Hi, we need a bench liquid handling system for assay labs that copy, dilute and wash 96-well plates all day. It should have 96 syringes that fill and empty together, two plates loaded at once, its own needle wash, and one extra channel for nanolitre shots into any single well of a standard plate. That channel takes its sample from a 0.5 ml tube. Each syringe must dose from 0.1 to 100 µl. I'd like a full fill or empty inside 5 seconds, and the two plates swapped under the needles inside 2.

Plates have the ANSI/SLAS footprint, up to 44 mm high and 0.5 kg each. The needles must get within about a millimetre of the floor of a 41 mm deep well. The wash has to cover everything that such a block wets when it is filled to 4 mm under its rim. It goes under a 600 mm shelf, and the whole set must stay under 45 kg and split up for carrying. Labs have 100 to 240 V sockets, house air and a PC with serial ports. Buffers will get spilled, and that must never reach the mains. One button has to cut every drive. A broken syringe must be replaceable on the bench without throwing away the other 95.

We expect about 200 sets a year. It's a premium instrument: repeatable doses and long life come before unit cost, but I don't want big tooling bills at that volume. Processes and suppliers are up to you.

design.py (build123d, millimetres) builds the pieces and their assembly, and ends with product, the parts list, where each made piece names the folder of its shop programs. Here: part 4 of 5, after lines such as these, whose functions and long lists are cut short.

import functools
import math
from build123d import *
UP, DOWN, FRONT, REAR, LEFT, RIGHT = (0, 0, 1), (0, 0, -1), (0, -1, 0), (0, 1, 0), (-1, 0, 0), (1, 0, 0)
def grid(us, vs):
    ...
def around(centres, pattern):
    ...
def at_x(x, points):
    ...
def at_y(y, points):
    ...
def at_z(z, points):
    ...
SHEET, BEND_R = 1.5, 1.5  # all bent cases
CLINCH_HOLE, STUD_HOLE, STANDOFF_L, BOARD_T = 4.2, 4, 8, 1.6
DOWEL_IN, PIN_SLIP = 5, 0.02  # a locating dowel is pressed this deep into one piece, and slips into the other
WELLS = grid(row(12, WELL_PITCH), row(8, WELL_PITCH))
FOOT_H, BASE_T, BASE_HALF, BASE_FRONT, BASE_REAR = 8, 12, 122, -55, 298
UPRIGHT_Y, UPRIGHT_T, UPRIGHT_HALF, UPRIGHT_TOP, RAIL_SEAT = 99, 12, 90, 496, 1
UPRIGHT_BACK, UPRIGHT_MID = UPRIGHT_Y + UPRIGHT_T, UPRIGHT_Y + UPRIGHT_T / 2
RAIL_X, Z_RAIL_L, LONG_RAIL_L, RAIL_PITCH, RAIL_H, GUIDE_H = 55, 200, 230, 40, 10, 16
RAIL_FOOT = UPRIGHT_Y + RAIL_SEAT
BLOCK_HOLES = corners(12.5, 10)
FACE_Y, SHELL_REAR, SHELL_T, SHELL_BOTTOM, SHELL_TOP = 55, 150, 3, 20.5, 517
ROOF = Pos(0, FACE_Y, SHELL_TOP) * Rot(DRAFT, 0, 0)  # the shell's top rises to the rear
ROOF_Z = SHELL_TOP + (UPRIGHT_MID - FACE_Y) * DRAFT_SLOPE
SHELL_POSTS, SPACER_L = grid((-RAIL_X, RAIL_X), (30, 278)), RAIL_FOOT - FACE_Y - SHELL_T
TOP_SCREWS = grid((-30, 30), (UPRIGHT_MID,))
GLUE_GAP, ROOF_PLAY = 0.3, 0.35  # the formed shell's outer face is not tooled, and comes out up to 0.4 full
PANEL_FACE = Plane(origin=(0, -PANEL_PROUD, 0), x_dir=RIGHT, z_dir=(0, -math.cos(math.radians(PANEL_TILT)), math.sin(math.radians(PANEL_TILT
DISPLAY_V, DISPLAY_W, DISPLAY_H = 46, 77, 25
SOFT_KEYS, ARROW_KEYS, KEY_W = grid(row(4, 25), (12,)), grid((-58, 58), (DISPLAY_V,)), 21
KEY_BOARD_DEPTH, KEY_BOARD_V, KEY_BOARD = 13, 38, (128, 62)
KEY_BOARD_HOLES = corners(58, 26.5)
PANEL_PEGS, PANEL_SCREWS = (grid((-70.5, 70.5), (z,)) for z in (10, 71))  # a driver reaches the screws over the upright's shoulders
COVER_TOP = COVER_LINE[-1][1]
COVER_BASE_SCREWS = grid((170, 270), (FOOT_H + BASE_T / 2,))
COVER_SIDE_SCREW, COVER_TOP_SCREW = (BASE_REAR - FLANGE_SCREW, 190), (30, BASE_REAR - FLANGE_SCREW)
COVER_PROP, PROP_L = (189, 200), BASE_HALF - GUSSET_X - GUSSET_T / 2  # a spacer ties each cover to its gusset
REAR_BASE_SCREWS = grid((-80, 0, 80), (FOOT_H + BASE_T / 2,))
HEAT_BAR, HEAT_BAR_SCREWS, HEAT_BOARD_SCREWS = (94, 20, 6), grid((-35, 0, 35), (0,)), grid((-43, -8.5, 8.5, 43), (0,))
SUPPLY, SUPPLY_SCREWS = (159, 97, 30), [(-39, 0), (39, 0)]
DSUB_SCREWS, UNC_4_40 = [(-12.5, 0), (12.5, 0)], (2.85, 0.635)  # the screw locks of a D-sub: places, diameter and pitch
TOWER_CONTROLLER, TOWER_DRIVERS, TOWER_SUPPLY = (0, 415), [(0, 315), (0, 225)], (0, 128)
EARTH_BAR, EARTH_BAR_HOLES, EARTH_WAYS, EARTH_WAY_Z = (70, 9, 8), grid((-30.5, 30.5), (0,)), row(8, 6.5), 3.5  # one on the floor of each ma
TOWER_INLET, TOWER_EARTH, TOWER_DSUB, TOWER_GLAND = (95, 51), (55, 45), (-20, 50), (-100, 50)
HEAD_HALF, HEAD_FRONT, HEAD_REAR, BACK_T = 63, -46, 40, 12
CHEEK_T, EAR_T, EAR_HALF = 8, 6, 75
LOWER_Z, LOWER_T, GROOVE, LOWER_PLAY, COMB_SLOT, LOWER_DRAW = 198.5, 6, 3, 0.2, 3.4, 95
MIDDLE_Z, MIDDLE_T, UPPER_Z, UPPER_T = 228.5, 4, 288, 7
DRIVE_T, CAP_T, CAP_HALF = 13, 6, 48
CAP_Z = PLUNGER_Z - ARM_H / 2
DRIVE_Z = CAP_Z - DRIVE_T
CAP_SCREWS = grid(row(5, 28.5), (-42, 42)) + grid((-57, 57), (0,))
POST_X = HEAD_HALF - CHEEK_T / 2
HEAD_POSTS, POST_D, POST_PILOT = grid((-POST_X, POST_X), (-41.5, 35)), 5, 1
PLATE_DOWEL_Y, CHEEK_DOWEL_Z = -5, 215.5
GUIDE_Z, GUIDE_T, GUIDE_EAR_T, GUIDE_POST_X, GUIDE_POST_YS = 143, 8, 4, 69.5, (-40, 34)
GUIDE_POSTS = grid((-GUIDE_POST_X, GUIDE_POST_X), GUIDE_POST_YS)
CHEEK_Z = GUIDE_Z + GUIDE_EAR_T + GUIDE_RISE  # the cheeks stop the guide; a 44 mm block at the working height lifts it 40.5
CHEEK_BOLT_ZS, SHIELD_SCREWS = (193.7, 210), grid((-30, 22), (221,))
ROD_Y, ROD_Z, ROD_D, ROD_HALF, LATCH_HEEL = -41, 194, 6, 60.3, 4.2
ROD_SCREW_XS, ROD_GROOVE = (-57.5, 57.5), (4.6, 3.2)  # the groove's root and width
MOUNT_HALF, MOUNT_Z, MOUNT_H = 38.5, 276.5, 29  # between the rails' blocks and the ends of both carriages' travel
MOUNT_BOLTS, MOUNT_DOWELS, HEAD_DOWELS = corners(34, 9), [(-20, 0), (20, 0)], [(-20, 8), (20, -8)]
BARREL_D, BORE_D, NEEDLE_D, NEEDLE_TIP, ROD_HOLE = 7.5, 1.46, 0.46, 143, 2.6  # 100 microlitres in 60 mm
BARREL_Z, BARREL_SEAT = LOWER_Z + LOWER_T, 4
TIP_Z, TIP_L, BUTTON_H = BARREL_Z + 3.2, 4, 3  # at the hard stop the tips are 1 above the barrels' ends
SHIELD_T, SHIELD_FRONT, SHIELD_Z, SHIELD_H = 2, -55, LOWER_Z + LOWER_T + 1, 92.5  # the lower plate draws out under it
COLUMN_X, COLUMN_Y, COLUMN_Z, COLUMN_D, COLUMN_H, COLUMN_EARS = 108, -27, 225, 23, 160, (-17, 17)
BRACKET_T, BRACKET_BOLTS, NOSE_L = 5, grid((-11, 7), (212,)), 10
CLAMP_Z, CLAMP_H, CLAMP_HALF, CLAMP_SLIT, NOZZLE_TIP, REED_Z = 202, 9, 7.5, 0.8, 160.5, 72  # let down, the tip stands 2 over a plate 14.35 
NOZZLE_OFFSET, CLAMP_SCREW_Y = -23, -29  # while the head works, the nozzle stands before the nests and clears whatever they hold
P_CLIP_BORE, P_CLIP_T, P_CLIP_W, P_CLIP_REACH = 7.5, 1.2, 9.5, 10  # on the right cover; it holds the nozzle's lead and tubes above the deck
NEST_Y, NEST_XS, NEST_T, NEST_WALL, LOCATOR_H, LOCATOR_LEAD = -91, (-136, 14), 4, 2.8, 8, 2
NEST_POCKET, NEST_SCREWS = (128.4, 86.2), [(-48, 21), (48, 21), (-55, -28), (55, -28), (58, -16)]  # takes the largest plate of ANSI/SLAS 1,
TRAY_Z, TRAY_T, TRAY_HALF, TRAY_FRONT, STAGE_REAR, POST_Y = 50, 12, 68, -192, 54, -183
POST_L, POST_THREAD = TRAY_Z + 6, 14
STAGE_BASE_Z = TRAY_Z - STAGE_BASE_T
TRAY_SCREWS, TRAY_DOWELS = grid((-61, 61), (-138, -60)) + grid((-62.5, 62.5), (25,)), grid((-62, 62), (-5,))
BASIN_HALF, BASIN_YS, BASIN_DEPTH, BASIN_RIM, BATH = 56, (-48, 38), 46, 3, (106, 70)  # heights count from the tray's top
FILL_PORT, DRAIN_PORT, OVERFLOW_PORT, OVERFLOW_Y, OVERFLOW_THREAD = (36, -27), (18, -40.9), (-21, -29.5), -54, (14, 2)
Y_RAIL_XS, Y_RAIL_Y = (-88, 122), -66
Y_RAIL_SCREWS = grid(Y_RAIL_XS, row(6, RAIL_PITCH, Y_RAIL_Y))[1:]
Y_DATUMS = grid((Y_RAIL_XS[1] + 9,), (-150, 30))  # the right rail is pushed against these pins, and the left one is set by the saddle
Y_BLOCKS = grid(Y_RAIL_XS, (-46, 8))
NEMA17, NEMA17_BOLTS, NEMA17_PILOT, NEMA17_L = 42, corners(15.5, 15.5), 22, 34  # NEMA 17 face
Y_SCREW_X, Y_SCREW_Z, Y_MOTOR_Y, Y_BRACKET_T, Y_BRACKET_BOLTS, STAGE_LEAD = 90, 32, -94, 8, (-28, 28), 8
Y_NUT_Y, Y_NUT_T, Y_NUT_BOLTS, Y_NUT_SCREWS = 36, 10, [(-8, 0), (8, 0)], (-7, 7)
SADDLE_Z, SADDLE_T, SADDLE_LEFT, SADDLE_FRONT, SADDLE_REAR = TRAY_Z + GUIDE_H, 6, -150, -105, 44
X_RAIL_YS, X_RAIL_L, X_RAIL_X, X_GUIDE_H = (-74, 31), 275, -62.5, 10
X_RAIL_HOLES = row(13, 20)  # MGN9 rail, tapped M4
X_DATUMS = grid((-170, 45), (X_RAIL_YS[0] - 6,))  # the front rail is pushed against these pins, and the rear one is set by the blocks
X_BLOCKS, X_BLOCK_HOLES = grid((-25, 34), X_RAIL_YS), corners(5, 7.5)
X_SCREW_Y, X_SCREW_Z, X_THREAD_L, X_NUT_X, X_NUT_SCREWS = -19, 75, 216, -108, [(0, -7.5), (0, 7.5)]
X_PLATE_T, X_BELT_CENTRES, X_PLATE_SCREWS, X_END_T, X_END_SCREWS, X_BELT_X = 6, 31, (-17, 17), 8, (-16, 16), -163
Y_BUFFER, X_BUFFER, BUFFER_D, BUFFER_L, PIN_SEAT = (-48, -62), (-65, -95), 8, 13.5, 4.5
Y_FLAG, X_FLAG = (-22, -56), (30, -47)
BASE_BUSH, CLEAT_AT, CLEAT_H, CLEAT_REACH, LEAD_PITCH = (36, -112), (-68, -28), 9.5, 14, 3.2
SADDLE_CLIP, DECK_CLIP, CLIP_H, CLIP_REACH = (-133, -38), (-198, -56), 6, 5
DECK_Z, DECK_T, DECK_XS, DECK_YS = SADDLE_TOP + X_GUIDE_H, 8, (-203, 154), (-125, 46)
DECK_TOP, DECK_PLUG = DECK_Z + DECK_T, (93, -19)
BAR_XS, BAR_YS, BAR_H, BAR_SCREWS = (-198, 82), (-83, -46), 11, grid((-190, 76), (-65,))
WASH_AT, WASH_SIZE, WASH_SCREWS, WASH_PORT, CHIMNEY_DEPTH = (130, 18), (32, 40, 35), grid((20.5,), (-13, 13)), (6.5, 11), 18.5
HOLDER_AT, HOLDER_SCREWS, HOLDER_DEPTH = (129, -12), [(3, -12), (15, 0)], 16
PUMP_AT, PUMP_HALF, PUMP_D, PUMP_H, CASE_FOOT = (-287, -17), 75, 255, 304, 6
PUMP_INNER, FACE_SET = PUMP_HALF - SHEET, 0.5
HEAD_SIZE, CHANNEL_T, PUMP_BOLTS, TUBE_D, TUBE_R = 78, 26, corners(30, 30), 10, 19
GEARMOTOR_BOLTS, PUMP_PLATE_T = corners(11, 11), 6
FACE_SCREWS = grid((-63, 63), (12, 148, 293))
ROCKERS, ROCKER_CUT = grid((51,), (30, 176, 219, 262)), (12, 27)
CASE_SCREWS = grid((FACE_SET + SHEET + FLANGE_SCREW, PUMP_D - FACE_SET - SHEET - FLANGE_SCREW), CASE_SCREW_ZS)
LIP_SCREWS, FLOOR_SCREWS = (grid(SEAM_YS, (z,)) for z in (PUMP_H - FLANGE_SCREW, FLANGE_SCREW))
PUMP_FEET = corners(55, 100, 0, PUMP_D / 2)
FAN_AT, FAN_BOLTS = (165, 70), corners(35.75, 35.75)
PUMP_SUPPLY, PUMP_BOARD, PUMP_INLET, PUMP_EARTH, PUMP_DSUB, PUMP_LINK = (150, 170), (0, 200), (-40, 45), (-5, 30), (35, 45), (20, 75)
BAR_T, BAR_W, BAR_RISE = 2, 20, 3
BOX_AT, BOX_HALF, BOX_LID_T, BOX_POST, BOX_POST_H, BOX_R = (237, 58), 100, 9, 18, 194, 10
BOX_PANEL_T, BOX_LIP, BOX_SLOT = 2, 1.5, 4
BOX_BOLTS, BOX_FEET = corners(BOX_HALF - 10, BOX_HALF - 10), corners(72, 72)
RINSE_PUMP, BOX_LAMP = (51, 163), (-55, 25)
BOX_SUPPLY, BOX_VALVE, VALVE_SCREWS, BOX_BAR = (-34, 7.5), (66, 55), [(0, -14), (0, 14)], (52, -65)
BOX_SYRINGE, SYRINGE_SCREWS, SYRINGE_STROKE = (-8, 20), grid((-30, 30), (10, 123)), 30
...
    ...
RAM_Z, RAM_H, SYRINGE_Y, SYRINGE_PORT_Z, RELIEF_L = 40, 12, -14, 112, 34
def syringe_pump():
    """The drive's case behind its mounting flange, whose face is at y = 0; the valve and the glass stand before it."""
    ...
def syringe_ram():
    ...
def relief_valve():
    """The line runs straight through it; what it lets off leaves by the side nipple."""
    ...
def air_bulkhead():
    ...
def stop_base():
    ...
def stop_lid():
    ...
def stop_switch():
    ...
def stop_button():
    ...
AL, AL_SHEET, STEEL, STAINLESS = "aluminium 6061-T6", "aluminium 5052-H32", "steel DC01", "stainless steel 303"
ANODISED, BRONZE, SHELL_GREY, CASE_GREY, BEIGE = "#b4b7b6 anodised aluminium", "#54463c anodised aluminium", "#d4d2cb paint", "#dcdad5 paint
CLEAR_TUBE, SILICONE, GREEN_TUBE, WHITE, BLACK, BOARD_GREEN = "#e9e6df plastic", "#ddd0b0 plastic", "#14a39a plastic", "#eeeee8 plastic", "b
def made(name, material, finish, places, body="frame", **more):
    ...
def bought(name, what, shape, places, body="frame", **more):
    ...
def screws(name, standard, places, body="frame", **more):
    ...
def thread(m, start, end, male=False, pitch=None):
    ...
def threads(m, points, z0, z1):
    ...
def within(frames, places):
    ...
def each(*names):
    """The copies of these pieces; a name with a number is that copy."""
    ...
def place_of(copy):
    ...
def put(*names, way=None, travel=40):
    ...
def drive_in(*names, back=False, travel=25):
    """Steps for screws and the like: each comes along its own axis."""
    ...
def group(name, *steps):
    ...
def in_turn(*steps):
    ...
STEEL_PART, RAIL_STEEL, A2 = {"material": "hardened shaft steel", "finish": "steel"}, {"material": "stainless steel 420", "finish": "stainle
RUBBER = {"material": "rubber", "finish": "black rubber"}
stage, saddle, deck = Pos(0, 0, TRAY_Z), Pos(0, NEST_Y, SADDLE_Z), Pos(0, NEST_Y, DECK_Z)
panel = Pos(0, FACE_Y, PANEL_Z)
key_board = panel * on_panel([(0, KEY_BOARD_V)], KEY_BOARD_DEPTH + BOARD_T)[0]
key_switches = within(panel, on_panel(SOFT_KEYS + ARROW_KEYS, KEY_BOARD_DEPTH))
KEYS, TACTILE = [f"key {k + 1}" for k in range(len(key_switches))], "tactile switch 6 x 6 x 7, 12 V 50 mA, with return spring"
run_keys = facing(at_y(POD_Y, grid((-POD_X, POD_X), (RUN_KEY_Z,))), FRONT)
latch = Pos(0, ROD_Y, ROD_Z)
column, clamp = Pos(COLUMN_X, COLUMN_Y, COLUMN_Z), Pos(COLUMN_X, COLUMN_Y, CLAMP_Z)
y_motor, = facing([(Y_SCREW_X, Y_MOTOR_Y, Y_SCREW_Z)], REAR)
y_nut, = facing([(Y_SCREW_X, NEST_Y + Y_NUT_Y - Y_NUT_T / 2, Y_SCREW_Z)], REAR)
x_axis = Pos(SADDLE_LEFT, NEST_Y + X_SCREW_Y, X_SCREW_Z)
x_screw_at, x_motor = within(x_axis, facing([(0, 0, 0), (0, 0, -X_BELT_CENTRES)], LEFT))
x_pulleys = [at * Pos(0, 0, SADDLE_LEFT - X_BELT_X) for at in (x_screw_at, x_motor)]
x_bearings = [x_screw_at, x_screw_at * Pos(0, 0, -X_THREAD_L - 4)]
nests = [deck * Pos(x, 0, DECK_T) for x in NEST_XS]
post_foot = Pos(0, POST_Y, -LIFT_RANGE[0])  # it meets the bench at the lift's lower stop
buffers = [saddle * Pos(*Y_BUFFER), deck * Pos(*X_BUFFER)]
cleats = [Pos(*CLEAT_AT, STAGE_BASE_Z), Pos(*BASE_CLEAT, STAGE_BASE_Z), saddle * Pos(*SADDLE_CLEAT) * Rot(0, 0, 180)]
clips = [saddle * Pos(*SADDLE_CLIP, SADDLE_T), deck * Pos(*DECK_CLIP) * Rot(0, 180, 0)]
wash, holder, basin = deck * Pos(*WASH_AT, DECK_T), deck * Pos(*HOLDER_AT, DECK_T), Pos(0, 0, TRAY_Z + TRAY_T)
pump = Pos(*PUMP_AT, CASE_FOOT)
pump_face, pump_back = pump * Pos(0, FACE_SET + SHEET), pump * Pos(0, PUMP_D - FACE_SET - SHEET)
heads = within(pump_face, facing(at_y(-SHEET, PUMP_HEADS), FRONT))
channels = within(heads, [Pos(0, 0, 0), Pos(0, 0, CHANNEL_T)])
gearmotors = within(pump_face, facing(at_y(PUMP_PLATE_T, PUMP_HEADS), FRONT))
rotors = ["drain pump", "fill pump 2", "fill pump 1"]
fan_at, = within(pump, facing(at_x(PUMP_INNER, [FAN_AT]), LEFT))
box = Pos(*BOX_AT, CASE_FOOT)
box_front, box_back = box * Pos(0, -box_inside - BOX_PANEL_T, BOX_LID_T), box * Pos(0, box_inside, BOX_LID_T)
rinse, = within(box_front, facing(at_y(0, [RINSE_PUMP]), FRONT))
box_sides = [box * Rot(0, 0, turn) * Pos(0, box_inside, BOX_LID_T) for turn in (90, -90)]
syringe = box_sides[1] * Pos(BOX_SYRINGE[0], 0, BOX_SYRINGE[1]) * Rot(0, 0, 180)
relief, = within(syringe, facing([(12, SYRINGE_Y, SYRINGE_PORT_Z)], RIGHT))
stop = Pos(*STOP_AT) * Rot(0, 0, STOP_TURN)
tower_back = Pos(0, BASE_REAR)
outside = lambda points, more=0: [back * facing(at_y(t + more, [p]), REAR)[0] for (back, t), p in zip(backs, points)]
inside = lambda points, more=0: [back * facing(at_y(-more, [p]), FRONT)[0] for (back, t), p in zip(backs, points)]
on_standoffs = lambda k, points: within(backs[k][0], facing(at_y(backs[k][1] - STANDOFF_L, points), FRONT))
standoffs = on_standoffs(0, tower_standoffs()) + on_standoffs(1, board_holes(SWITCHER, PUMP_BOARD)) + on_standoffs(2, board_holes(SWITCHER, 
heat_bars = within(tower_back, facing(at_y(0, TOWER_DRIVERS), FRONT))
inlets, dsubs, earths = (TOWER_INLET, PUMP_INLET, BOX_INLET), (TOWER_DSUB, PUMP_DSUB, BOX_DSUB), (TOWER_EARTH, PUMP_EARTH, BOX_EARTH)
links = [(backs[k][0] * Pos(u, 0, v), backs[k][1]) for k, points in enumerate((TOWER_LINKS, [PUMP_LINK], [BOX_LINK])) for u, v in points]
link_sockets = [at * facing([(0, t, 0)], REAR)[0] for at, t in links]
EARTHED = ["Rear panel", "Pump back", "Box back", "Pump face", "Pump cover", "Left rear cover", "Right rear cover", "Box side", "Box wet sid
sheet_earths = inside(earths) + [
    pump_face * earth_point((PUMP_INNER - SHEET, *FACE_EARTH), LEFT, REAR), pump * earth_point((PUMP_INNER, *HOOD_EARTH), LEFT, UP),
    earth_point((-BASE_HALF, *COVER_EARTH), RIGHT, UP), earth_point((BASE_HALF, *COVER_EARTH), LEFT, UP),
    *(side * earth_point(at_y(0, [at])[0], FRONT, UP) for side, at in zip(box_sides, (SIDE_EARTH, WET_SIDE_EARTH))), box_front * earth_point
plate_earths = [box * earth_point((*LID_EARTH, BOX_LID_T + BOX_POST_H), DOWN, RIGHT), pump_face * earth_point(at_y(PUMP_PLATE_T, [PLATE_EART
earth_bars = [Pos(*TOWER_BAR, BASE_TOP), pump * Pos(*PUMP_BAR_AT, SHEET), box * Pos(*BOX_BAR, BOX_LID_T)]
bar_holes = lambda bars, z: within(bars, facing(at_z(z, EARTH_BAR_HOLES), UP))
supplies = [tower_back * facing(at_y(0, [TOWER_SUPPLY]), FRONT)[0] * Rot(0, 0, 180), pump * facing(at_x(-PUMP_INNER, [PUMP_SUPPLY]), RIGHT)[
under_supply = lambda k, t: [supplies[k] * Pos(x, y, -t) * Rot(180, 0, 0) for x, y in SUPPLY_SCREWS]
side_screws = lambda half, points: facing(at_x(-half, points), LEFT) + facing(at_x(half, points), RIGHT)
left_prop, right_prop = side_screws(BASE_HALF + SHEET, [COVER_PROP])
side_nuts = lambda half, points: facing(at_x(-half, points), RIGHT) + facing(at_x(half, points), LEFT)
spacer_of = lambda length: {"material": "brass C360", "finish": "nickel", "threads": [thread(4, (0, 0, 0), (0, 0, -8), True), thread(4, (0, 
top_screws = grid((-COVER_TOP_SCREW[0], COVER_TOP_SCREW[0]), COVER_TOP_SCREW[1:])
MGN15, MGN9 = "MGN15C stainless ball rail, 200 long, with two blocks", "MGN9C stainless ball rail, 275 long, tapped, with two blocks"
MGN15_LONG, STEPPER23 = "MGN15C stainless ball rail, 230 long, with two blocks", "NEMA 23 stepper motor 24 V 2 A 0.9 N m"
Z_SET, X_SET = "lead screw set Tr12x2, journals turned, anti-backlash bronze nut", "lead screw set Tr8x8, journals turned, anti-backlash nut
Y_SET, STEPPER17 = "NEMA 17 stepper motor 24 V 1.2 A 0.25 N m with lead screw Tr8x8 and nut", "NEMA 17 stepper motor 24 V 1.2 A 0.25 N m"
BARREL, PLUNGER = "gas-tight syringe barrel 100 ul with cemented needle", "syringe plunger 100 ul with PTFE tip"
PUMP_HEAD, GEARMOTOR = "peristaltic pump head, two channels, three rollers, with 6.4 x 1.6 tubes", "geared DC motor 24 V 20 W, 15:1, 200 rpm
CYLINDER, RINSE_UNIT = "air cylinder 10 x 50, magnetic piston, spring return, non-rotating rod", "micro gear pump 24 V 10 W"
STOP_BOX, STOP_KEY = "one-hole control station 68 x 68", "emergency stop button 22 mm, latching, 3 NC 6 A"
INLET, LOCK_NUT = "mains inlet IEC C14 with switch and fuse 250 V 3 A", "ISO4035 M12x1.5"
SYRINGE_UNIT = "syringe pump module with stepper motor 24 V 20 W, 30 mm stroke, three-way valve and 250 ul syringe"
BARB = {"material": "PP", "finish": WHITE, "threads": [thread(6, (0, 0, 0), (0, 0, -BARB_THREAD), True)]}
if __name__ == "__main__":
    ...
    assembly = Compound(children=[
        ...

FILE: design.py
        # shell and panel
        *made("Front shell", "ABS V0", SHELL_GREY, Pos()),  # Front shell
        *bought("Shell spacer", "hexagon spacer M4 x 42, male and female", spacer(SPACER_L), facing(at_y(RAIL_FOOT, SHELL_POSTS), FRONT), **spacer_of(SPACER_L)),  # Shell spacer
        *screws("Shell screw", "ISO7380 M4x10", facing(at_y(FACE_Y, SHELL_POSTS), FRONT)),  # Shell screw
        *made("Top plate", AL_SHEET, "black paint", ROOF * Pos(0, UPRIGHT_MID - FACE_Y, ROOF_PLAY)),  # Top plate
        *screws("Top screw", "ISO7380 M4x12", facing(at_z(ROOF_Z + ROOF_PLAY + 3.1, TOP_SCREWS), UP), finish="blackened steel"),  # Top screw
        *made("Left side block", "PA12", SHELL_GREY, Pos()),  # Left side block
        *made("Right side block", "PA12", SHELL_GREY, Pos()),  # Right side block
        *made("Panel", "PA12", BEIGE, panel),  # Panel
        *screws("Panel screw", "TAPPING 2.9x9.5", within(panel, facing(at_y(SHELL_T, PANEL_SCREWS), REAR))),  # Panel screw
        *made("Soft key", "PA12", BEIGE, within(panel, on_panel(SOFT_KEYS)), KEYS[:len(SOFT_KEYS)]),  # Soft key
        *made("Arrow key", "PA12", BEIGE, within(panel, on_panel(ARROW_KEYS)), KEYS[len(SOFT_KEYS):]),  # Arrow key
        *made("Key board", "FR4", BOARD_GREEN, key_board),  # Key board
        *screws("Key board screw", "TAPPING 2.9x9.5", within(key_board, facing(at_z(0, KEY_BOARD_HOLES), DOWN))),  # Key board screw
        *bought("Display", "chip-on-glass LCD module 4 x 20, blue, 5 V", display(), within(panel, on_panel([(0, DISPLAY_V)], KEY_BOARD_DEPTH)), finish="#0b0f45 plastic", grams=45),  # Display
        *bought("Key switch", TACTILE, tactile_switch(), key_switches, material="PA6", finish=BLACK),  # Key switch
        *bought("Key button", TACTILE, revolved([(0, 1), (1.75, 1), (1.75, 6.6), (1.35, 7), (0, 7)]), key_switches, KEYS, material="PA6", finish=BLACK),  # Key button
        *bought("Run switch", "square push switch 24 V 1 A", run_switch(), run_keys, material="PA6", finish=BLACK, grams=8),  # Run switch
        *bought("Stop cap", "square push switch 24 V 1 A", run_key(), run_keys[0], material="PC", finish="#b3121a plastic"),  # Stop cap
        *bought("Start cap", "square push switch 24 V 1 A", run_key(), run_keys[1], material="PC", finish="#6c7470 plastic"),  # Start cap
        *made("Left rear cover", AL_SHEET, SHELL_GREY, Pos()),  # Left rear cover
        *made("Right rear cover", AL_SHEET, SHELL_GREY, Pos()),  # Right rear cover
        *bought("Cover spacer", "hexagon spacer M4 x 36, male and female", spacer(PROP_L), side_screws(BASE_HALF - PROP_L, [COVER_PROP]), **spacer_of(PROP_L)),  # Cover spacer
        *bought("Bundle clip", "nylon P-clip for bundles of 6.3 to 7.5 mm", p_clip(), right_prop, material="PA6", finish=WHITE),  # Bundle clip
        *screws("Spacer screw", "ISO7380 M4x10", [left_prop, right_prop * Pos(0, 0, 2 * P_CLIP_T)]),  # Spacer screw
        *made("Rear panel", AL_SHEET, SHELL_GREY, tower_back),  # Rear panel
        *bought("Rear nut", "CLINCH M3", clinch_nut(), side_nuts(BASE_HALF - SHEET, [COVER_SIDE_SCREW]) + facing(at_z(COVER_TOP - SHEET, top_screws), DOWN)),  # Rear nut
        *screws("Rear panel screw", "ISO7380 M3x8", facing(at_y(BASE_REAR + SHEET, REAR_BASE_SCREWS), REAR)),  # Rear panel screw
        *screws("Rear cover screw", "ISO7380 M3x8", side_screws(BASE_HALF + SHEET, COVER_BASE_SCREWS + [COVER_SIDE_SCREW]) + facing(at_z(COVER_TOP + SHEET, top_screws), UP)),  # Rear cover screw
        # syringe head
        *made("Head mount", AL, "black anodised aluminium", Pos(0, HEAD_REAR + BACK_T, MOUNT_Z)),  # Head mount
        *screws("Mount dowel", "ISO2338 5x16", facing(at_y(HEAD_REAR + BACK_T + 8, around([(0, MOUNT_Z)], HEAD_DOWELS)), FRONT) + facing(at_y(UPRIGHT_Y - 8, around([(0, MOUNT_Z)], MOUNT_DOWELS)), REAR)),  # Mount dowel
        *screws("Head bolt", "ISO4762 M5x70", facing(at_y(UPRIGHT_BACK, around([(0, MOUNT_Z)], MOUNT_BOLTS)), REAR)),  # Head bolt
        *made("Head back", AL, ANODISED, Pos(0, HEAD_REAR, CHEEK_Z)),  # Head back
        *made("Left cheek", AL, ANODISED, Pos(CHEEK_T - HEAD_HALF, 0, CHEEK_Z)),  # Left cheek
        *made("Right cheek", AL, ANODISED, Pos(HEAD_HALF - CHEEK_T, 0, CHEEK_Z)),  # Right cheek
        *screws("Cheek screw", "ISO7380 M3x20", facing(at_y(HEAD_REAR + BACK_T, grid((-POST_X, POST_X), CHEEK_BOLT_ZS)), REAR)),  # Cheek screw
        *screws("Cheek dowel", "ISO2338 3x10", facing(at_y(HEAD_REAR + DOWEL_IN, grid((-POST_X, POST_X), (CHEEK_DOWEL_Z,))), FRONT)),  # Cheek dowel
        *screws("Plate dowel", "ISO2338 3x8", facing(at_z(MIDDLE_Z - DOWEL_IN, grid((-POST_X, POST_X), (PLATE_DOWEL_Y,))), UP)),  # Plate dowel
        *made("Guide bush", "acetal (POM)", "#77797a plastic", facing(at_z(CHEEK_Z + EAR_T, GUIDE_POSTS[::3]), UP)),  # Guide bush
        *made("Open bush", "acetal (POM)", "#77797a plastic", facing(at_z(CHEEK_Z + EAR_T, GUIDE_POSTS[1:3]), UP)),  # Open bush
        *made("Lower plate", AL, ANODISED, Pos(0, 0, LOWER_Z), "lower plate"),  # Lower plate
        *made("Middle plate", AL, ANODISED, Pos(0, 0, MIDDLE_Z)),  # Middle plate
        *made("Upper plate", AL, ANODISED, Pos(0, 0, UPPER_Z)),  # Upper plate
        *made("Head post", STAINLESS, "stainless steel", facing(at_z(MIDDLE_Z + MIDDLE_T - POST_PILOT, HEAD_POSTS), UP)),  # Head post
        *screws("Post screw", "ISO4762 M3x8", facing(at_z(UPPER_Z + UPPER_T - 3.5, HEAD_POSTS), UP)),  # Post screw
        *made("Latch rod", STAINLESS, "stainless steel", facing([(0, ROD_Y, ROD_Z)], RIGHT), threads=[thread(2.5, (0, -ROD_D / 2, x), (0, ROD_D / 2, x)) for x in ROD_SCREW_XS]),  # Latch rod
        *screws("Rod screw", "ISO4762 M2.5x6", facing(at_z(CHEEK_Z, grid(ROD_SCREW_XS, (ROD_Y,))), DOWN), **A2),  # Rod screw
        *made("Latch", AL, ANODISED, latch, "latch"),  # Latch
        *screws("Latch screw", "ISO4026 M3x5", within(latch, facing([(0, -ROD_GROOVE[0] / 2 - 5, 0)], FRONT)), "latch", **A2),  # Latch screw
        *bought("Barrel", BARREL, barrel(), [Pos(x, y, BARREL_Z) for x, y in WELLS], material="glass", finish="clear"),  # Barrel
        *bought("Needle", BARREL, sleeve(NEEDLE_D, 0.26, NEEDLE_TIP - BARREL_Z, 0), [Pos(x, y, BARREL_Z) for x, y in WELLS], material="stainless steel 304", finish="stainless steel"),  # Needle
        *bought("Plunger", PLUNGER, plunger(), [Pos(x, y, TIP_Z) for x, y in WELLS], "plunger", material="stainless steel 304", finish="stainless steel"),  # Plunger
        *bought("Plunger tip", PLUNGER, plunger_tip(), [Pos(x, y, TIP_Z) for x, y in WELLS], "plunger", material="PTFE", finish=WHITE),  # Plunger tip
        *made("Drive plate", AL, ANODISED, Pos(0, 0, DRIVE_Z), "plunger"),  # Drive plate
        *made("Cap plate", AL, ANODISED, Pos(0, 0, CAP_Z), "plunger"),  # Cap plate
        *screws("Cap screw", "ISO4762 M3x10", facing(at_z(CAP_Z + CAP_T - 2.5, CAP_SCREWS), UP), "plunger"),  # Cap screw
        *made("Needle guide", AL, ANODISED, Pos(0, 0, GUIDE_Z), "guide"),  # Needle guide
        *bought("Guide post", "shoulder screw 5 x 50 M4", shoulder_screw(), facing(at_z(GUIDE_Z + GUIDE_EAR_T, GUIDE_POSTS), UP), "guide", material=STAINLESS, finish="stainless steel", threads=[thread(4, (0, 0, 0), (0, 0, -4), True)]),  # Guide post
        *made("Shield", "acrylic", "clear", Pos(0, 0, SHIELD_Z)),  # Shield
        *screws("Shield screw", "ISO7380 M3x8", side_screws(HEAD_HALF + SHIELD_T, SHIELD_SCREWS)),  # Shield screw
        # single nozzle
        *made("Nozzle bracket", AL, ANODISED, column),  # Nozzle bracket
        *screws("Bracket screw", "ISO4762 M4x14", facing(at_x(HEAD_HALF + 7, BRACKET_BOLTS), RIGHT)),  # Bracket screw
        *made("Column", "PA12", CASE_GREY, column),  # Column
        *screws("Column screw", "TAPPING 2.9x13", within(column, facing(at_z(-BRACKET_T, grid(COLUMN_EARS, (0,))), DOWN))),  # Column screw
        *bought("Nozzle cylinder", CYLINDER, air_cylinder(), column, material="stainless steel 304", finish="stainless steel", grams=35, threads=[thread(8, (0, 0, 0), (0, 0, -NOSE_L), True, 1)]),  # Nozzle cylinder
        *bought("Nozzle rod", CYLINDER, air_rod(), column, "nozzle", material=STAINLESS, finish="stainless steel", threads=[thread(4, (0, 0, -NOSE_L), (0, 0, CLAMP_Z + CLAMP_H - 6 - COLUMN_Z), True)]),  # Nozzle rod
        *bought("Nose nut", "ISO4035 M8x1", hex_nut(8, 4), column * Pos(0, 0, -BRACKET_T - 4)),  # Nose nut
        *bought("Reed switch", "reed switch 24 V with band clamp, for a 10 mm cylinder", reed_switch(), column * Pos(0, 0, REED_Z), material="PA6", finish=BLACK),  # Reed switch
        *bought("Rod nut", "ISO4032 M4", hex_nut(4, 3.2), clamp * Pos(0, 0, CLAMP_H), "nozzle"),  # Rod nut
        *made("Nozzle clamp", AL, ANODISED, clamp, "nozzle", threads=threads(4, [(0, 0)], CLAMP_H, 0)),  # Nozzle clamp
        *bought("Nozzle valve", "micro solenoid dispensing valve 24 V 0.5 W with capillary", nozzle_valve(), clamp * Pos(0, NOZZLE_OFFSET), "nozzle", material="stainless steel 316", finish="stainless steel", grams=2),  # Nozzle valve
        *screws("Valve screw", "ISO7380 M3x14", within(clamp, facing([(CLAMP_HALF, CLAMP_SCREW_Y, CLAMP_H / 2)], RIGHT)), "nozzle", **A2),  # Valve screw
        # stage: what the lift carries
        *made("Lift tray", AL, BRONZE, stage, "lift", threads=threads(6, [(0, POST_Y)], 0, TRAY_T)),  # Lift tray
        *made("Stage base", AL, ANODISED, Pos(0, 0, STAGE_BASE_Z), "lift"),  # Stage base
        *screws("Tray screw", "ISO4762 M4x16", facing(at_z(STAGE_BASE_Z, TRAY_SCREWS), DOWN), "lift"),  # Tray screw
        *screws("Tray dowel", "ISO2338 4x10", facing(at_z(TRAY_Z + DOWEL_IN, TRAY_DOWELS), DOWN), "lift"),  # Tray dowel
        *screws("Y datum pin", "ISO2338 3x8", facing(at_z(TRAY_Z - DOWEL_IN, Y_DATUMS), UP), "lift"),  # Y datum pin
        *bought("Cleat", "nylon cleat for three 3 mm cables", cleat(3), cleats[0], "lift", material="PA6", finish=BLACK),  # Cleat
        *bought("Loop cleat", "nylon cleat for two 3 mm cables", cleat(2), cleats[1:], ["lift", "saddle"], material="PA6", finish=BLACK),  # Loop cleat
        *screws("Cleat screw", "ISO7380 M3x16", within(cleats, facing([(0, 0, -CLEAT_H)], DOWN)), ["lift", "lift", "saddle"]),  # Cleat screw
        *made("Support post", STAINLESS, "stainless steel", post_foot * Pos(0, 0, 3), "lift", threads=[thread(6, (0, 0, POST_THREAD), (0, 0, 0), True), thread(6, (0, 0, POST_L - POST_THREAD), (0, 0, POST_L), True)]),  # Support post
        *bought("Post nut", "ISO4035 M6", hex_nut(6, 3.2), [post_foot * Pos(0, 0, 10), Pos(0, POST_Y, TRAY_Z - 3.2)], "lift"),  # Post nut
        *bought("Post foot", "rubber bumper 14 x 10 with M6 bush", revolved([(0, 0), (5.5, 0), (7, 1.5), (7, 8.5), (5.5, 10), (3, 10), (3, 2), (0, 2)]), post_foot, "lift", **RUBBER, threads=threads(6, [(0, 0)], 10, 2)),  # Post foot
        *made("Wash basin", "PP", WHITE, basin, "lift"),  # Wash basin
        *bought("Basin barb", "hose barb M6 with sealant on its thread, for 6 mm tube", barb(14), within(basin, facing(at_y(BASIN_YS[0], [FILL_PORT, DRAIN_PORT]), FRONT)), "lift", **BARB),  # Basin barb
        *bought("Overflow barb", "hose barb M14 with sealant on its thread, for 12 mm tube", barb(11, OVERFLOW_THREAD[0], 10, 8, (17, 2.5)), within(basin, facing(at_y(OVERFLOW_Y, [OVERFLOW_PORT]), FRONT)), "lift", material="PP", finish=WHITE, threads=[thread(OVERFLOW_THREAD[0], (0, 0, 0), (0, 0, -8), True, OVERFLOW_THREAD[1])]),  # Overflow barb
        *bought("Y rail", MGN15_LONG, rail15(LONG_RAIL_L, 6), [stage * Pos(x, Y_RAIL_Y) for x in Y_RAIL_XS], "lift", grams=240, **RAIL_STEEL),  # Y rail
        *bought("Y block", MGN15_LONG, block15(), [stage * Pos(x, NEST_Y + y) for x, y in Y_BLOCKS], "saddle", grams=59, threads=threads(3, BLOCK_HOLES, GUIDE_H, GUIDE_H - 4), **RAIL_STEEL),  # Y block
        *screws("Y rail screw", "ISO4762 M3x12", facing(at_z(TRAY_Z + 5.5, Y_RAIL_SCREWS), UP), "lift"),  # Y rail screw
        *made("Y motor bracket", AL, ANODISED, Pos(Y_SCREW_X, Y_MOTOR_Y, Y_SCREW_Z), "lift"),  # Y motor bracket
        *screws("Y bracket screw", "ISO4762 M4x16", facing(at_z(Y_SCREW_Z, grid([Y_SCREW_X + x for x in Y_BRACKET_BOLTS], (Y_MOTOR_Y + Y_BRACKET_T / 2,))), DOWN), "lift"),  # Y bracket screw
        *bought("Y motor", Y_SET, nema17(8), y_motor, "lift", material=STEEL, finish="#4a4c4d paint", grams=190, threads=threads(3, NEMA17_BOLTS, 0, -5)),  # Y motor
        *bought("Y screw", Y_SET, rotor(22, NEMA17_L, 8, 143, 0), y_motor, "y screw", material=STAINLESS, finish="stainless steel", grams=100),  # Y screw
        *bought("Y nut", Y_SET, flange_nut(22, 3.5, 10.2, Y_NUT_T, 8.04, Y_NUT_BOLTS, 3), y_nut, "saddle", material="brass C360", finish="brass", threads=threads(3, Y_NUT_BOLTS, 0, -3.5)),  # Y nut
        *screws("Y motor screw", "ISO4762 M3x8", within(y_motor, facing(at_z(Y_BRACKET_T - 3.5, NEMA17_BOLTS), UP)), "lift"),  # Y motor screw
        # stage: the saddle
        *made("Y nut bracket", AL, ANODISED, Pos(Y_SCREW_X, NEST_Y + Y_NUT_Y, Y_SCREW_Z), "saddle"),  # Y nut bracket
        *screws("Y nut screw", "ISO4762 M3x14", within(y_nut, facing(at_z(Y_NUT_T, Y_NUT_BOLTS), UP)), "saddle"),  # Y nut screw
        *made("Saddle", AL, ANODISED, saddle, "saddle"),  # Saddle
        *screws("Y block screw", "ISO4762 M3x6", within(saddle, facing(at_z(SADDLE_T - 3.2, around(Y_BLOCKS, BLOCK_HOLES)), UP)), "saddle"),  # Y block screw
        *screws("Saddle screw", "ISO4762 M3x10", within(saddle, facing(at_z(SADDLE_T - 3.2, grid([Y_SCREW_X + x for x in Y_NUT_SCREWS], (Y_NUT_Y,))), UP)), "saddle"),  # Saddle screw
        *screws("Stop pin", "ISO2338 5x18", within(buffers, [Pos(0, 0, -BUFFER_L)]), ["saddle", "deck"]),  # Stop pin
        *bought("Buffer", "rubber sleeve 5 x 8 x 13", sleeve(BUFFER_D, 4.9, -13, 0), buffers, ["saddle", "deck"], **RUBBER),  # Buffer
        *bought("Cable clip", "nylon clip for a 3 mm cable", cable_clip(), clips, ["saddle", "deck"], material="PA6", finish=BLACK),  # Cable clip
        *screws("Clip screw", "ISO7380 M3x10", within(clips, [Pos(0, 0, CLIP_H)]), ["saddle", "deck"]),  # Clip screw
        *bought("Cable bush", "rubber cable grommet for a 10 mm hole", grommet(10, SADDLE_T), facing(at_z(STAGE_BASE_Z, [BASE_BUSH]), DOWN), "lift", **RUBBER),  # Cable bush
        *screws("Y flag", "ISO2338 3x16", saddle * Pos(*Y_FLAG, -11), "saddle"),  # Y flag
        *bought("X block", MGN9, block9(), within(deck, facing(at_z(0, X_BLOCKS), DOWN)), "saddle", grams=16, threads=threads(3, X_BLOCK_HOLES, X_GUIDE_H, X_GUIDE_H - 3), **RAIL_STEEL),  # X block
        *screws("X block screw", "ISO4762 M3x5", within(saddle, facing(at_z(3.5, around(X_BLOCKS, X_BLOCK_HOLES)), DOWN)), "saddle"),  # X block screw
        *made("X motor plate", AL, ANODISED, x_axis, "saddle"),  # X motor plate
        *screws("X plate screw", "ISO4762 M3x12", within(x_axis, facing(at_x(-X_PLATE_T, grid(X_PLATE_SCREWS, (SADDLE_Z + SADDLE_T / 2 - X_SCREW_Z,))), LEFT)), "saddle"),  # X plate screw
        *made("X end block", AL, ANODISED, x_axis * Pos(X_THREAD_L), "saddle"),  # X end block
        *screws("X end screw", "ISO4762 M3x10", within(x_axis, facing(at_z(2, grid((X_THREAD_L + X_END_T / 2,), X_END_SCREWS)), UP)), "saddle"),  # X end screw
        *bought("X bearing outer", "BEARING 684", outer_ring(4, 9, 4), x_bearings, "saddle"),  # X bearing outer
        *bought("X bearing inner", "BEARING 684", inner_ring(4, 9, 4), x_bearings, "x screw"),  # X bearing inner
        *bought("X screw", X_SET, x_screw(), x_screw_at, "x screw", material=STAINLESS, finish="stainless steel", grams=75),  # X screw
        *bought("X motor", STEPPER17, nema17(5), x_motor, "saddle", material=STEEL, finish="#4a4c4d paint", grams=190, threads=threads(3, NEMA17_BOLTS, 0, -5)),  # X motor
        *bought("X rotor", STEPPER17, rotor(22, NEMA17_L, 5, 24), x_motor, "x motor", grams=55, **STEEL_PART),  # X rotor
        *screws("X motor screw", "ISO4762 M3x10", within(x_motor, facing(at_z(X_PLATE_T, NEMA17_BOLTS), UP)), "saddle"),  # X motor screw
        *bought("X screw pulley", "pulley 2GT 16 teeth, bore 4", pulley(9.7, 7, 12.6, 5, 4, 3), x_pulleys[0], "x screw", material=AL, finish="aluminium", threads=[thread(3, (6.3, 0, 7), (2, 0, 7))]),  # X screw pulley
        *bought("X motor pulley", "pulley 2GT 16 teeth, bore 5", pulley(9.7, 7, 12.6, 5, 5, 3), x_pulleys[1], "x motor", material=AL, finish="aluminium", threads=[thread(3, (6.3, 0, 7), (2.5, 0, 7))]),  # X motor pulley
        *screws("X pulley screw", "ISO4026 M3x4", [at * facing([(flat + 4, 0, 7)], RIGHT)[0] for at, flat in zip(x_pulleys, (1.6, 2))], ["x screw", "x motor"]),  # X pulley screw
        *bought("X belt", "toothed belt 2GT 94 x 6", belt(9.7, 9.7, X_BELT_CENTRES, 6, 0.9), x_pulleys[0] * Rot(0, 0, 90), "saddle", **RUBBER),  # X belt
        # stage: the deck
        *bought("X rail", MGN9, rail9(), within(deck, facing(at_z(0, grid((X_RAIL_X,), X_RAIL_YS)), DOWN)), "deck", grams=105, threads=threads(4, grid(X_RAIL_HOLES, (0,)), 0, 6.5), **RAIL_STEEL),  # X rail
        *bought("X nut", X_SET, x_nut(), x_axis * Pos(X_NUT_X - SADDLE_LEFT), "deck", material="acetal (POM)", finish=BLACK, threads=threads(3, X_NUT_SCREWS, 7, -1)),  # X nut
        *made("Deck", AL, "#a4a8a6 anodised aluminium", deck, "deck"),  # Deck
        *screws("Deck screw", "ISO4762 M4x10", within(deck, facing(at_z(DECK_T - 4.2, deck_screws()[0]), UP)), "deck"),  # Deck screw
        *screws("X datum pin", "ISO2338 3x6", within(deck, facing(at_z(PIN_SEAT, X_DATUMS), DOWN)), "deck"),  # X datum pin
        *screws("Deck plug", "ISO7045 M3x6", deck * Pos(*DECK_PLUG, DECK_T), "deck"),  # Deck plug
        *screws("X nut screw", "ISO10642 M3x14", within(deck, facing(at_z(DECK_T, deck_screws()[1]), UP)), "deck"),  # X nut screw
        *screws("X flag", "ISO2338 3x10", deck * Pos(*X_FLAG, -5.5), "deck"),  # X flag
        *made("Nest", AL, "#9c9f99 anodised aluminium", nests, "deck"),  # Nest
        *screws("Nest screw", "ISO10642 M3x10", within(nests, facing(at_z(NEST_T, NEST_SCREWS), UP)), "deck"),  # Nest screw
        *made("Sensor bar", AL, CASE_GREY, deck * Pos(0, 0, DECK_T), "deck"),  # Sensor bar
        *screws("Bar screw", "ISO10642 M3x12", within(deck, facing(at_z(0, BAR_SCREWS), DOWN)), "deck"),  # Bar screw
        *bought("Plate sensor", "reflective sensor M4, 5 V", revolved([(0, -9), (2, -9), (2, 0), (0, 0)]), within(deck, facing(at_y(BAR_YS[1], grid(NEST_XS, (DECK_T + 6.5,))), REAR)), "deck", material=STAINLESS, finish="stainless steel", threads=[thread(4, (0, 0, 0), (0, 0, -9), True)]),  # Plate sensor
        *made("Wash block", "acetal (POM)", WHITE, wash, "deck"),  # Wash block

        *bought("Wash barb", "short hose barb M6 with sealant on its thread, for 6 mm tube", barb(8), within(wash, facing([(WASH_SIZE[0] / 2, *WASH_PORT)], RIGHT)), "deck", **BARB),  # Wash barb
        *made("Tube holder", "acetal (POM)", WHITE, holder, "deck"),  # Tube holder
        *screws("Block screw", "ISO7380 M3x12", within(wash, facing(at_z(5, WASH_SCREWS), UP)) + within(holder, facing(at_z(5, HOLDER_SCREWS), UP)), "deck"),  # Block screw
        *bought("Reservoir", "reagent reservoir, microplate footprint, twelve vee troughs", reservoir(), nests[1] * Pos(0, 0, NEST_T), "deck", material="PP", finish="#dcdddb plastic", grams=45),  # Reservoir
        # pump module
        *made("Pump chassis", STEEL, CASE_GREY, pump),  # Pump chassis
        *made("Pump cover", STEEL, CASE_GREY, pump),  # Pump cover
        *made("Pump face", STEEL, "#141516 paint", pump_face),  # Pump face
        *made("Pump back", STEEL, CASE_GREY, pump_back),  # Pump back
        *bought("Face nut", "CLINCH M3", clinch_nut(), within(pump, side_nuts(PUMP_INNER - SHEET, CASE_SCREWS[:3]))),  # Face nut
        *bought("Back nut", "CLINCH M3", clinch_nut(), within(pump, side_nuts(PUMP_INNER - SHEET, CASE_SCREWS[3:]))),  # Back nut
        *bought("Seam nut", "CLINCH M3", clinch_nut(), within(pump, facing(at_x(-PUMP_INNER, LIP_SCREWS), RIGHT) + facing(at_x(PUMP_INNER - SHEET, FLOOR_SCREWS), LEFT))),  # Seam nut
        *screws("Seam screw", "ISO7380 M3x6", within(pump, facing(at_x(-PUMP_HALF - SHEET, LIP_SCREWS), LEFT) + facing(at_x(PUMP_HALF, FLOOR_SCREWS), RIGHT))),  # Seam screw
        *screws("Chassis screw", "ISO7380 M3x6", within(pump, facing(at_x(-PUMP_HALF, CASE_SCREWS), LEFT))),  # Chassis screw
        *screws("Cover screw", "ISO7380 M3x6", within(pump, facing(at_x(PUMP_HALF, CASE_SCREWS), RIGHT))),  # Cover screw
        *bought("Pump foot", "rubber foot 18 x 6 with M4 stud", stud_foot(18, CASE_FOOT), [pump * Pos(x, y) for x, y in PUMP_FEET], **RUBBER, threads=[thread(4, (0, 0, 0), (0, 0, 8), True)]),  # Pump foot
        *bought("Foot nut", "ISO10511 M4", locking_nut(), [pump * Pos(x, y, SHEET) for x, y in PUMP_FEET]),  # Foot nut
        *made("Pump plate", AL, ANODISED, pump_face),  # Pump plate
        *screws("Face screw", "ISO7045 M3x6", within(pump_face, facing(at_y(-SHEET, FACE_SCREWS), FRONT))),  # Face screw
        *bought("Gearmotor", GEARMOTOR, gearmotor(), gearmotors, material=STEEL, finish="zinc steel", grams=720, threads=threads(3, GEARMOTOR_BOLTS, 0, -7)),  # Gearmotor
        *bought("Gearmotor shaft", GEARMOTOR, rotor(18, 36, 8, 18, 1), gearmotors, rotors, grams=60, **STEEL_PART),  # Gearmotor shaft
        *screws("Gearmotor screw", "ISO4762 M3x8", within(gearmotors, facing(at_z(PUMP_PLATE_T - 3.2, GEARMOTOR_BOLTS), UP))),  # Gearmotor screw
        *bought("Pump housing", PUMP_HEAD, pump_housing(), heads, material="PPS-GF40", finish="#26282a plastic", grams=260),  # Pump housing
        *bought("Pump rotor", PUMP_HEAD, pump_rotor(), heads, rotors, material="stainless steel 304", finish="blackened steel", grams=150),  # Pump rotor
        *bought("Pump tube", PUMP_HEAD, pump_tube(), channels, material="silicone", finish=SILICONE, tube=TUBE_D),  # Pump tube
        *bought("Tube clamp", "nylon snap hose clamp 10", sleeve(14, TUBE_D, 0, 6), within(channels, facing(at_x(-HEAD_SIZE / 2 - 1, grid((-TUBE_R, TUBE_R), (CHANNEL_T / 2,))), LEFT)), material="PA6", finish=WHITE),  # Tube clamp
        *made("Pump bar", "stainless steel 304", "stainless steel", within(heads, [Pos(0, 0, 2 * CHANNEL_T) * Rot(0, 0, 45)])),  # Pump bar
        *bought("Pump screw", "long slotted pan head screw DIN 85, M4 by 60", fastener("SLOTTED M4x60"), within(heads, [Pos(x, y, 2 * CHANNEL_T + BAR_T * (x == y)) for x, y in PUMP_BOLTS]), material="steel C45", finish="blackened steel", threads=[thread(4, (0, 0, -35), (0, 0, -60), True)]),  # Pump screw
        *bought("Rocker", "rocker switch 24 V DC 6 A", rocker_switch(), within(pump_face, facing(at_y(-SHEET, ROCKERS), FRONT)), material="PA6", finish=BLACK, grams=7),  # Rocker
        *bought("Rocker boot", "insulating boot for a rocker switch", rocker_boot(), within(pump_face, facing(at_y(-SHEET, ROCKERS[:1]), FRONT)), material="silicone", finish="black rubber"),  # Rocker boot
        *bought("Fan", "fan 80 x 25, 24 V 2 W", fan(), fan_at, material="PBT-GF30", finish=BLACK, grams=80),  # Fan
        *bought("Filter guard", "fan filter guard 80", filter_guard(), fan_at * Pos(0, 0, -SHEET - 6), material="ABS", finish=BLACK),  # Filter guard
        *bought("Wire guard", "wire fan guard 80", wire_guard(), fan_at * Pos(0, 0, 25), material=STEEL, finish="chrome"),  # Wire guard
        *screws("Fan screw", "ISO7045 M4x40", within(fan_at, facing(at_z(-SHEET - 6, FAN_BOLTS), DOWN)), finish="blackened steel"),  # Fan screw
        *bought("Fan nut", "ISO10511 M4", locking_nut(), within(fan_at, facing(at_z(26.6, FAN_BOLTS), UP))),  # Fan nut
        # dispenser box
        *made("Box floor", AL, "#a9aaa8 anodised aluminium", box),  # Box floor
        *made("Box top", AL, "#a9aaa8 anodised aluminium", box * Pos(0, 0, BOX_LID_T + BOX_POST_H)),  # Box top
        *made("Box post", "aluminium 6063-T6", "#a9aaa8 anodised aluminium", [box * Rot(0, 0, 90 * k) * Pos(*BOX_BOLTS[0], BOX_LID_T) for k in range(4)]),  # Box post
        *made("Box front", AL_SHEET, "#c0bbb3 anodised aluminium", box_front),  # Box front
        *made("Box side", AL_SHEET, "#c0bbb3 anodised aluminium", box_sides[0]),  # Box side
        *made("Box wet side", AL_SHEET, "#c0bbb3 anodised aluminium", box_sides[1]),  # Box wet side
        *made("Box back", AL_SHEET, "#c0bbb3 anodised aluminium", box_back),  # Box back
        *screws("Floor screw", "ISO10642 M4x20", within(box, facing(at_z(0, BOX_BOLTS), DOWN))),  # Floor screw
        *screws("Lid screw", "ISO10642 M4x20", within(box, facing(at_z(2 * BOX_LID_T + BOX_POST_H, BOX_BOLTS), UP))),  # Lid screw
        *bought("Box foot", "rubber foot 18 x 6 with M4 stud", stud_foot(18, CASE_FOOT), [box * Pos(x, y) for x, y in BOX_FEET], **RUBBER, threads=[thread(4, (0, 0, 0), (0, 0, 8), True)]),  # Box foot
        *bought("Rinse pump", RINSE_UNIT, rinse_pump(), rinse, material="stainless steel 304", finish="#3b2d27 paint", grams=520, threads=threads(3, RINSE_SCREWS, 18, 9) + [thread(40, (0, 0, 4), (0, 0, -2), True, 1)]),  # Rinse pump
        *bought("Rinse pump nut", "ring nut M40x1", sleeve(47, 40, 0, 3), rinse, material=AL, finish="aluminium", threads=[thread(40, (0, 0, 0), (0, 0, 3), pitch=1)]),  # Rinse pump nut
        *bought("Rinse head", "head for the micro gear pump", rinse_head(), rinse, material="PTFE", finish=WHITE, threads=[thread(6, (20.5, 0, RINSE_PORT_Z), (6.5, 0, RINSE_PORT_Z)), thread(6, (0, -20.5, RINSE_PORT_Z), (0, -6.5, RINSE_PORT_Z))]),  # Rinse head
        *bought("Rinse cap", "end plate for the micro gear pump", rinse_cap(), rinse, material="stainless steel 304", finish="#6b5c4c paint"),  # Rinse cap
        *screws("Rinse screw", "ISO10642 M3x25", within(rinse, facing(at_z(37, RINSE_SCREWS), UP))),  # Rinse screw
        *bought("Rinse barb", "long hose barb M6 with sealant on its thread, for 6 mm tube", barb(18, collar=(11, 6)), within(rinse, facing([(20.5, 0, RINSE_PORT_Z)], RIGHT) + facing([(0, -20.5, RINSE_PORT_Z)], FRONT)), **BARB),  # Rinse barb
        *bought("Box lamp", "indicator lamp 8 mm, 24 V", lamp(), within(box_front, facing(at_y(0, [BOX_LAMP]), FRONT)), material="PA6", finish="#12301f plastic"),  # Box lamp
        *bought("Air valve", "3/2 solenoid valve 24 V 1 W with two throttles", air_valve(), box * Pos(*BOX_VALVE, BOX_LID_T) * Rot(0, 0, 180), material="brass C360", finish=BLACK, grams=70),  # Air valve
        *screws("Air valve screw", "ISO4762 M3x10", within(box, facing(at_z(BOX_LID_T + 3, around([BOX_VALVE], VALVE_SCREWS)), UP)), **A2),  # Air valve screw
        *bought("Syringe pump", SYRINGE_UNIT, syringe_pump(), syringe, material=AL, finish="aluminium", grams=780, threads=[thread(3, (x, 0, z), (x, 5, z)) for x, z in SYRINGE_SCREWS] + [thread(6, (12, SYRINGE_Y, SYRINGE_PORT_Z), (5, SYRINGE_Y, SYRINGE_PORT_Z))]),  # Syringe pump
        *bought("Syringe ram", SYRINGE_UNIT, syringe_ram(), syringe, "syringe", material=STAINLESS, finish="stainless steel", grams=30),  # Syringe ram
        *made("Syringe gasket", "rubber EPDM", "black rubber", syringe * Pos(0, GASKET_GROOVE)),  # Syringe gasket
        *screws("Syringe pump screw", "ISO7380 M3x6", within(syringe, facing(at_y(-BOX_PANEL_T, SYRINGE_SCREWS), FRONT)), **A2),  # Syringe pump screw
        *bought("Relief valve", "in-line pressure relief valve 7 bar, M6 port, for 1.6 mm tube", relief_valve(), relief, material="PPS-GF40", finish=SILICONE, threads=[thread(6, (0, 0, 0), (0, 0, -6), True)]),  # Relief valve
        *bought("Air port", "push-in bulkhead union M12x1.5 for 5/32 inch tube", air_bulkhead(), within(box_back, facing(at_y(BOX_PANEL_T, BOX_PORTS), REAR)), material="brass C360", finish="nickel", threads=[thread(12, (0, 0, 0), (0, 0, -12), True, 1.5)]),  # Air port
        *bought("Port nut", LOCK_NUT, hex_nut(12, 6), within(box_back, facing(at_y(0, BOX_PORTS), FRONT))),  # Port nut
        # electrics of the three cases
        *bought("Standoff", "STANDOFF M3x8", sleeve(CLINCH_HOLE, 3, 0, STANDOFF_L), within(standoffs, [Pos(0, 0, -STANDOFF_L)])),  # Standoff
        *made("Controller board", "FR4", BOARD_GREEN, on_standoffs(0, [TOWER_CONTROLLER])),  # Controller board
        *made("Driver board", "FR4", BOARD_GREEN, on_standoffs(0, TOWER_DRIVERS)),  # Driver board
        *made("Heat bar", "aluminium 6063-T6", "aluminium", heat_bars),  # Heat bar
        *screws("Heat bar screw", "ISO7380 M3x6", within(heat_bars, facing(at_z(-SHEET, HEAT_BAR_SCREWS), DOWN))),  # Heat bar screw
        *made("Heat pad", "silicone", "#8d9296 plastic", within(heat_bars, [Pos(0, 0, HEAT_BAR[2])])),  # Heat pad
        *screws("Heat pad screw", "ISO7045 M3x6", within(on_standoffs(0, TOWER_DRIVERS), facing(at_z(BOARD_T, HEAT_BOARD_SCREWS), UP))),  # Heat pad screw
        *made("Switching board", "FR4", BOARD_GREEN, on_standoffs(1, [PUMP_BOARD]) + on_standoffs(2, [BOX_BOARD])),  # Switching board
        *screws("Board screw", "ISO7045 M3x6", within(standoffs, [Pos(0, 0, BOARD_T)])),  # Board screw
        *bought("Supply", "enclosed power supply 100-240 V to 24 V 6.5 A 150 W", supply(), supplies, material=AL_SHEET, finish="aluminium", grams=480, threads=threads(3, SUPPLY_SCREWS, 0, 6)),  # Supply
        *screws("Supply screw", "ISO7380 M3x5", under_supply(0, SHEET) + under_supply(1, SHEET)),  # Supply screw
        *screws("Box supply screw", "ISO10642 M3x12", under_supply(2, BOX_LID_T)),  # Box supply screw
        *bought("Inlet", INLET, mains_inlet(SHEET), outside(inlets)[:2], material="PA6 V0", finish=BLACK, grams=30),  # Inlet
        *bought("Box inlet", INLET + ", for 2 mm panels", mains_inlet(BOX_PANEL_T), outside(inlets)[2], material="PA6 V0", finish=BLACK, grams=30),  # Box inlet
        *bought("Serial socket", "D-sub socket, 9 pins", serial_socket(), within(inside(dsubs), [Rot(180, 0, 0)]), material=STEEL, finish="nickel", grams=8, threads=[thread(UNC_4_40[0], (x, y, 0), (x, y, -5), pitch=UNC_4_40[1]) for x, y in DSUB_SCREWS]),  # Serial socket
        *bought("Socket screw", "D-sub female screw lock 4-40 UNC", screw_lock(), within(outside(dsubs), [Pos(x, y) for x, y in DSUB_SCREWS]), material="brass C360", finish="nickel", threads=[thread(UNC_4_40[0], (0, 0, 0), (0, 0, -6.4), True, UNC_4_40[1]), thread(UNC_4_40[0], (0, 0, 4.8), (0, 0, 0.8), pitch=UNC_4_40[1])]),  # Socket screw
        *bought("Link socket", "keyed panel socket M12, 2 poles used, 60 V 4 A", link_socket(), link_sockets, material="brass C360", finish="nickel", threads=[thread(12, (0, 0, 0), (0, 0, -10), True, 1.5)]),  # Link socket
        *bought("Link nut", LOCK_NUT, hex_nut(12, 6), [at * facing([(0, 0, 0)], FRONT)[0] for at, _ in links]),  # Link nut
        *bought("Earth stud", "STUD M4x10", clinch_stud(10), [at * Pos(0, 0, -(BOX_PANEL_T if on.startswith("Box") else SHEET)) for at, on in zip(sheet_earths, EARTHED)]),  # Earth stud
        *bought("Earth washer", "serrated lock washer DIN 6798, M4", sleeve(8, 4.3, 0, 0.6), within(sheet_earths + plate_earths, [Pos(0, 0, 0.8)]), material="spring steel", finish="zinc steel"),  # Earth washer
        *bought("Earth lug", "ring terminal M4", earth_lug(), sheet_earths + plate_earths, material="copper", finish="tin"),  # Earth lug
        *bought("Earth nut", "ISO4032 M4", hex_nut(4, 3.2), within(sheet_earths, [Pos(0, 0, 1.4)])),  # Earth nut
        *screws("Earth screw", "ISO7045 M4x6", within(plate_earths, [Pos(0, 0, 1.4)])),  # Earth screw
        *bought("Earth bar", "brass earth terminal bar, 8 screw ways for 4 mm2", earth_bar(), earth_bars, material="brass C360", finish="brass"),  # Earth bar
        *bought("Earth bar washer", "serrated lock washer DIN 6798, M4", sleeve(8, 4.3, 0, 0.6), bar_holes(earth_bars, EARTH_BAR[2]), material="spring steel", finish="zinc steel"),  # Earth bar washer
        *screws("Earth bar screw", "ISO7045 M4x16", bar_holes(earth_bars[::2], EARTH_BAR[2] + 0.6)),  # Earth bar screw
        *bought("Earth bar stud", "STUD M4x16", clinch_stud(16), bar_holes(earth_bars[1], -SHEET)),  # Earth bar stud
        *bought("Earth bar nut", "ISO4032 M4", hex_nut(4, 3.2), bar_holes(earth_bars[1], EARTH_BAR[2] + 0.6)),  # Earth bar nut
        *bought("Gland", "GLAND M12", gland(), outside((TOWER_GLAND,) * 2 + (BOX_GLAND,))[::2] + within(stop, facing([(0, STOP_SIZE / 2, 17)], REAR))),  # Gland
        *bought("Gland nut", LOCK_NUT, hex_nut(12, 6), inside((TOWER_GLAND,) * 2 + (BOX_GLAND,))[::2] + within(stop, facing([(0, STOP_SIZE / 2 - 3, 17)], FRONT))),  # Gland nut
        # stop box
        *bought("Stop base", STOP_BOX, stop_base(), stop, material="PC", finish="#c4c6c2 plastic", grams=55, threads=threads(3, STOP_SCREWS, STOP_SEAM, STOP_SEAM - 12)),  # Stop base
        *bought("Stop lid", "yellow lid for the " + STOP_BOX, stop_lid(), stop, material="PC", finish="#e8a80c plastic", grams=40),  # Stop lid
        *screws("Stop screw", "ISO7045 M3x25", within(stop, facing(at_z(STOP_H - 4, STOP_SCREWS), UP))),  # Stop screw
        *bought("Stop switch", STOP_KEY, stop_switch(), stop, material="PA6", finish=BLACK, grams=45, threads=[thread(22, (0, 0, STOP_H - 0.6), (0, 0, 36), True, 1)]),  # Stop switch
        *bought("Stop nut", "ring nut M22x1", sleeve(29, 22, STOP_H - 9, STOP_H - 3), stop, material="PA6", finish=BLACK, threads=[thread(22, (0, 0, STOP_H - 3), (0, 0, STOP_H - 9), pitch=1)]),  # Stop nut
        *bought("Stop button", STOP_KEY, stop_button(), stop, material="PC", finish="#c2161f plastic", grams=15),  # Stop button
    ])

    n = lambda name, first, last=None: [f"{name}-{k}" for k in range(first, (last or first) + 1)]

    def z_screw_group(k):
        bearing_in = lambda j: put(f"Z bearing outer-{j}", f"Z bearing inner-{j}", way=UP)
        return group(
            f"screw {k}", put(each("Lead screw", "Short lead screw")[k - 1], f"Lead nut-{k}"), put(f"Nut block-{k}", way=UP, travel=220), drive_in(*n("Lead nut screw", 4 * k - 3, 4 * k)),
            group(f"bearings {k}", put(f"Bearing housing-{k}"), bearing_in(2 * k - 1), put(f"Bearing shim-{k}", way=UP), bearing_in(2 * k),
                  put(f"Bearing cap-{k}", way=UP), drive_in(*n("Bearing cap screw", 2 * k - 1, 2 * k))),
            put(f"@bearings {k}", way=UP, travel=55), put(f"Preload nut-{k}", way=UP))

    def earthing(piece):
        k = EARTHED.index(piece) + 1
        stud = k <= len(sheet_earths)
        return in_turn(drive_in(f"Earth stud-{k}", back=True) if stud else [], drive_in(f"Earth lug-{k}"), drive_in(f"Earth washer-{k}"),
                       drive_in(f"Earth nut-{k}" if stud else f"Earth screw-{k - len(sheet_earths)}"))

    def earth_bar_in(k, *fasteners):
        return in_turn(put(f"Earth bar-{k}", way=UP), drive_in(*n("Earth bar washer", 2 * k - 1, 2 * k)), drive_in(*fasteners))

    def electrics(k, inlet, *sockets):
        """What every rear panel takes."""
        return in_turn(put(inlet, way=REAR), put(f"Serial socket-{k}", way=FRONT), drive_in(*n("Socket screw", 2 * k - 1, 2 * k), *n("Link socket", *sockets)), drive_in(*n("Link nut", *sockets)), earthing(EARTHED[k - 1]))

    def rail_screws_in(screw, blocks, way, along, shifts):
        """The screws that the blocks hide go in first, with the blocks run to the rail's far end."""
        pairs = [(copy, Vector(along).dot(place_of(copy).position)) for copy in each(*blocks)]
        hidden = [s for s in each(screw) if any(abs(Vector(along).dot(place_of(s).position) - at) < 25 for _, at in pairs)]
        aside = {copy: tuple(Vector(along) * shifts[k % 2]) for k, (copy, _) in enumerate(pairs)}
        return [{**put(*hidden, way=way, travel=25), "aside": aside}, put(*(s for s in each(screw) if s not in hidden), way=way, travel=25)]

    # Set screws and the screws of moving parts go in with thread locker. Both belts are endless and are slipped over their pulleys
    order = in_turn(
        put("Base"), put("Base dowel", way=UP), put("Tower foot", way=DOWN), earth_bar_in(1, *n("Earth bar screw", 1, 2)),
        group("column", put("Upright"), put("Gusset", "Loom bush", way=REAR), drive_in("Gusset bolt"), put("Lift rail", "Lift block", "Z rail", "Z block", way=FRONT), rail_screws_in("Z rail screw", ["Lift block", "Z block"], FRONT, UP, (112, 92)),
              put(*n("Home switch", 1, 3), way=FRONT), drive_in(*n("Switch screw", 1, 6)), drive_in("Shell spacer"),
              z_screw_group(1), put("@screw 1", way=REAR), z_screw_group(2), put("@screw 2", way=REAR), drive_in("Housing screw"), put("Coupling", way=UP, travel=20),
              group("lift motor", put("Motor plate-1"), put("Z motor-1", "Z rotor-1", way=UP), drive_in(*n("Z motor screw", 1, 4))),
              {"put": ["@lift motor"], "path": [[0, 0, 13], [0, 70, 0]]},
              group("plunger motor", put("Motor plate-2"), put("Z motor-2", "Z rotor-2", way=DOWN), drive_in(*n("Z motor screw", 5, 8)), put("Small pulley", way=UP), drive_in("Pulley screw-2")),
              put("@plunger motor", way=REAR, travel=70), put("Large pulley", way=UP), drive_in("Pulley screw-1"), {"put": ["Plunger belt-1"], "in_place": "wound"}, drive_in("Motor plate screw"),
              group("lift carriage", put("Carriage-1"), drive_in("Carriage flag-1", *n("Carriage dowel", 1, 2))), put("@lift carriage", way=FRONT, travel=50),
              group("plunger carriage", put("Carriage-2"), drive_in("Carriage flag-2", *n("Carriage dowel", 3, 4))), put("@plunger carriage", way=FRONT, travel=50), drive_in("Z block screw", "Nut block screw")),
        put("@column", way=UP), drive_in("Upright bolt", "Gusset foot bolt"),
        group("shell", put("Front shell"), put("Left side block", way=LEFT), put("Right side block", way=RIGHT), put("Run switch", "Stop cap", "Start cap", way=FRONT),
              group("panel", put("Panel"), {**put("Soft key", "Arrow key"), "path": [tuple(PANEL_FACE.z_dir * -7), (0, 30, 0)]},
                    group("keys", put("Key board"), put("Key switch", "Key button", "Display", way=tuple(PANEL_FACE.z_dir))), put("@keys", way=tuple(-PANEL_FACE.z_dir)), drive_in("Key board screw")),
              put("@panel", way=FRONT), drive_in("Panel screw")),
        put("@shell", way=FRONT, travel=230), drive_in("Shell screw"), put("Top plate", way=UP), drive_in("Top screw"),
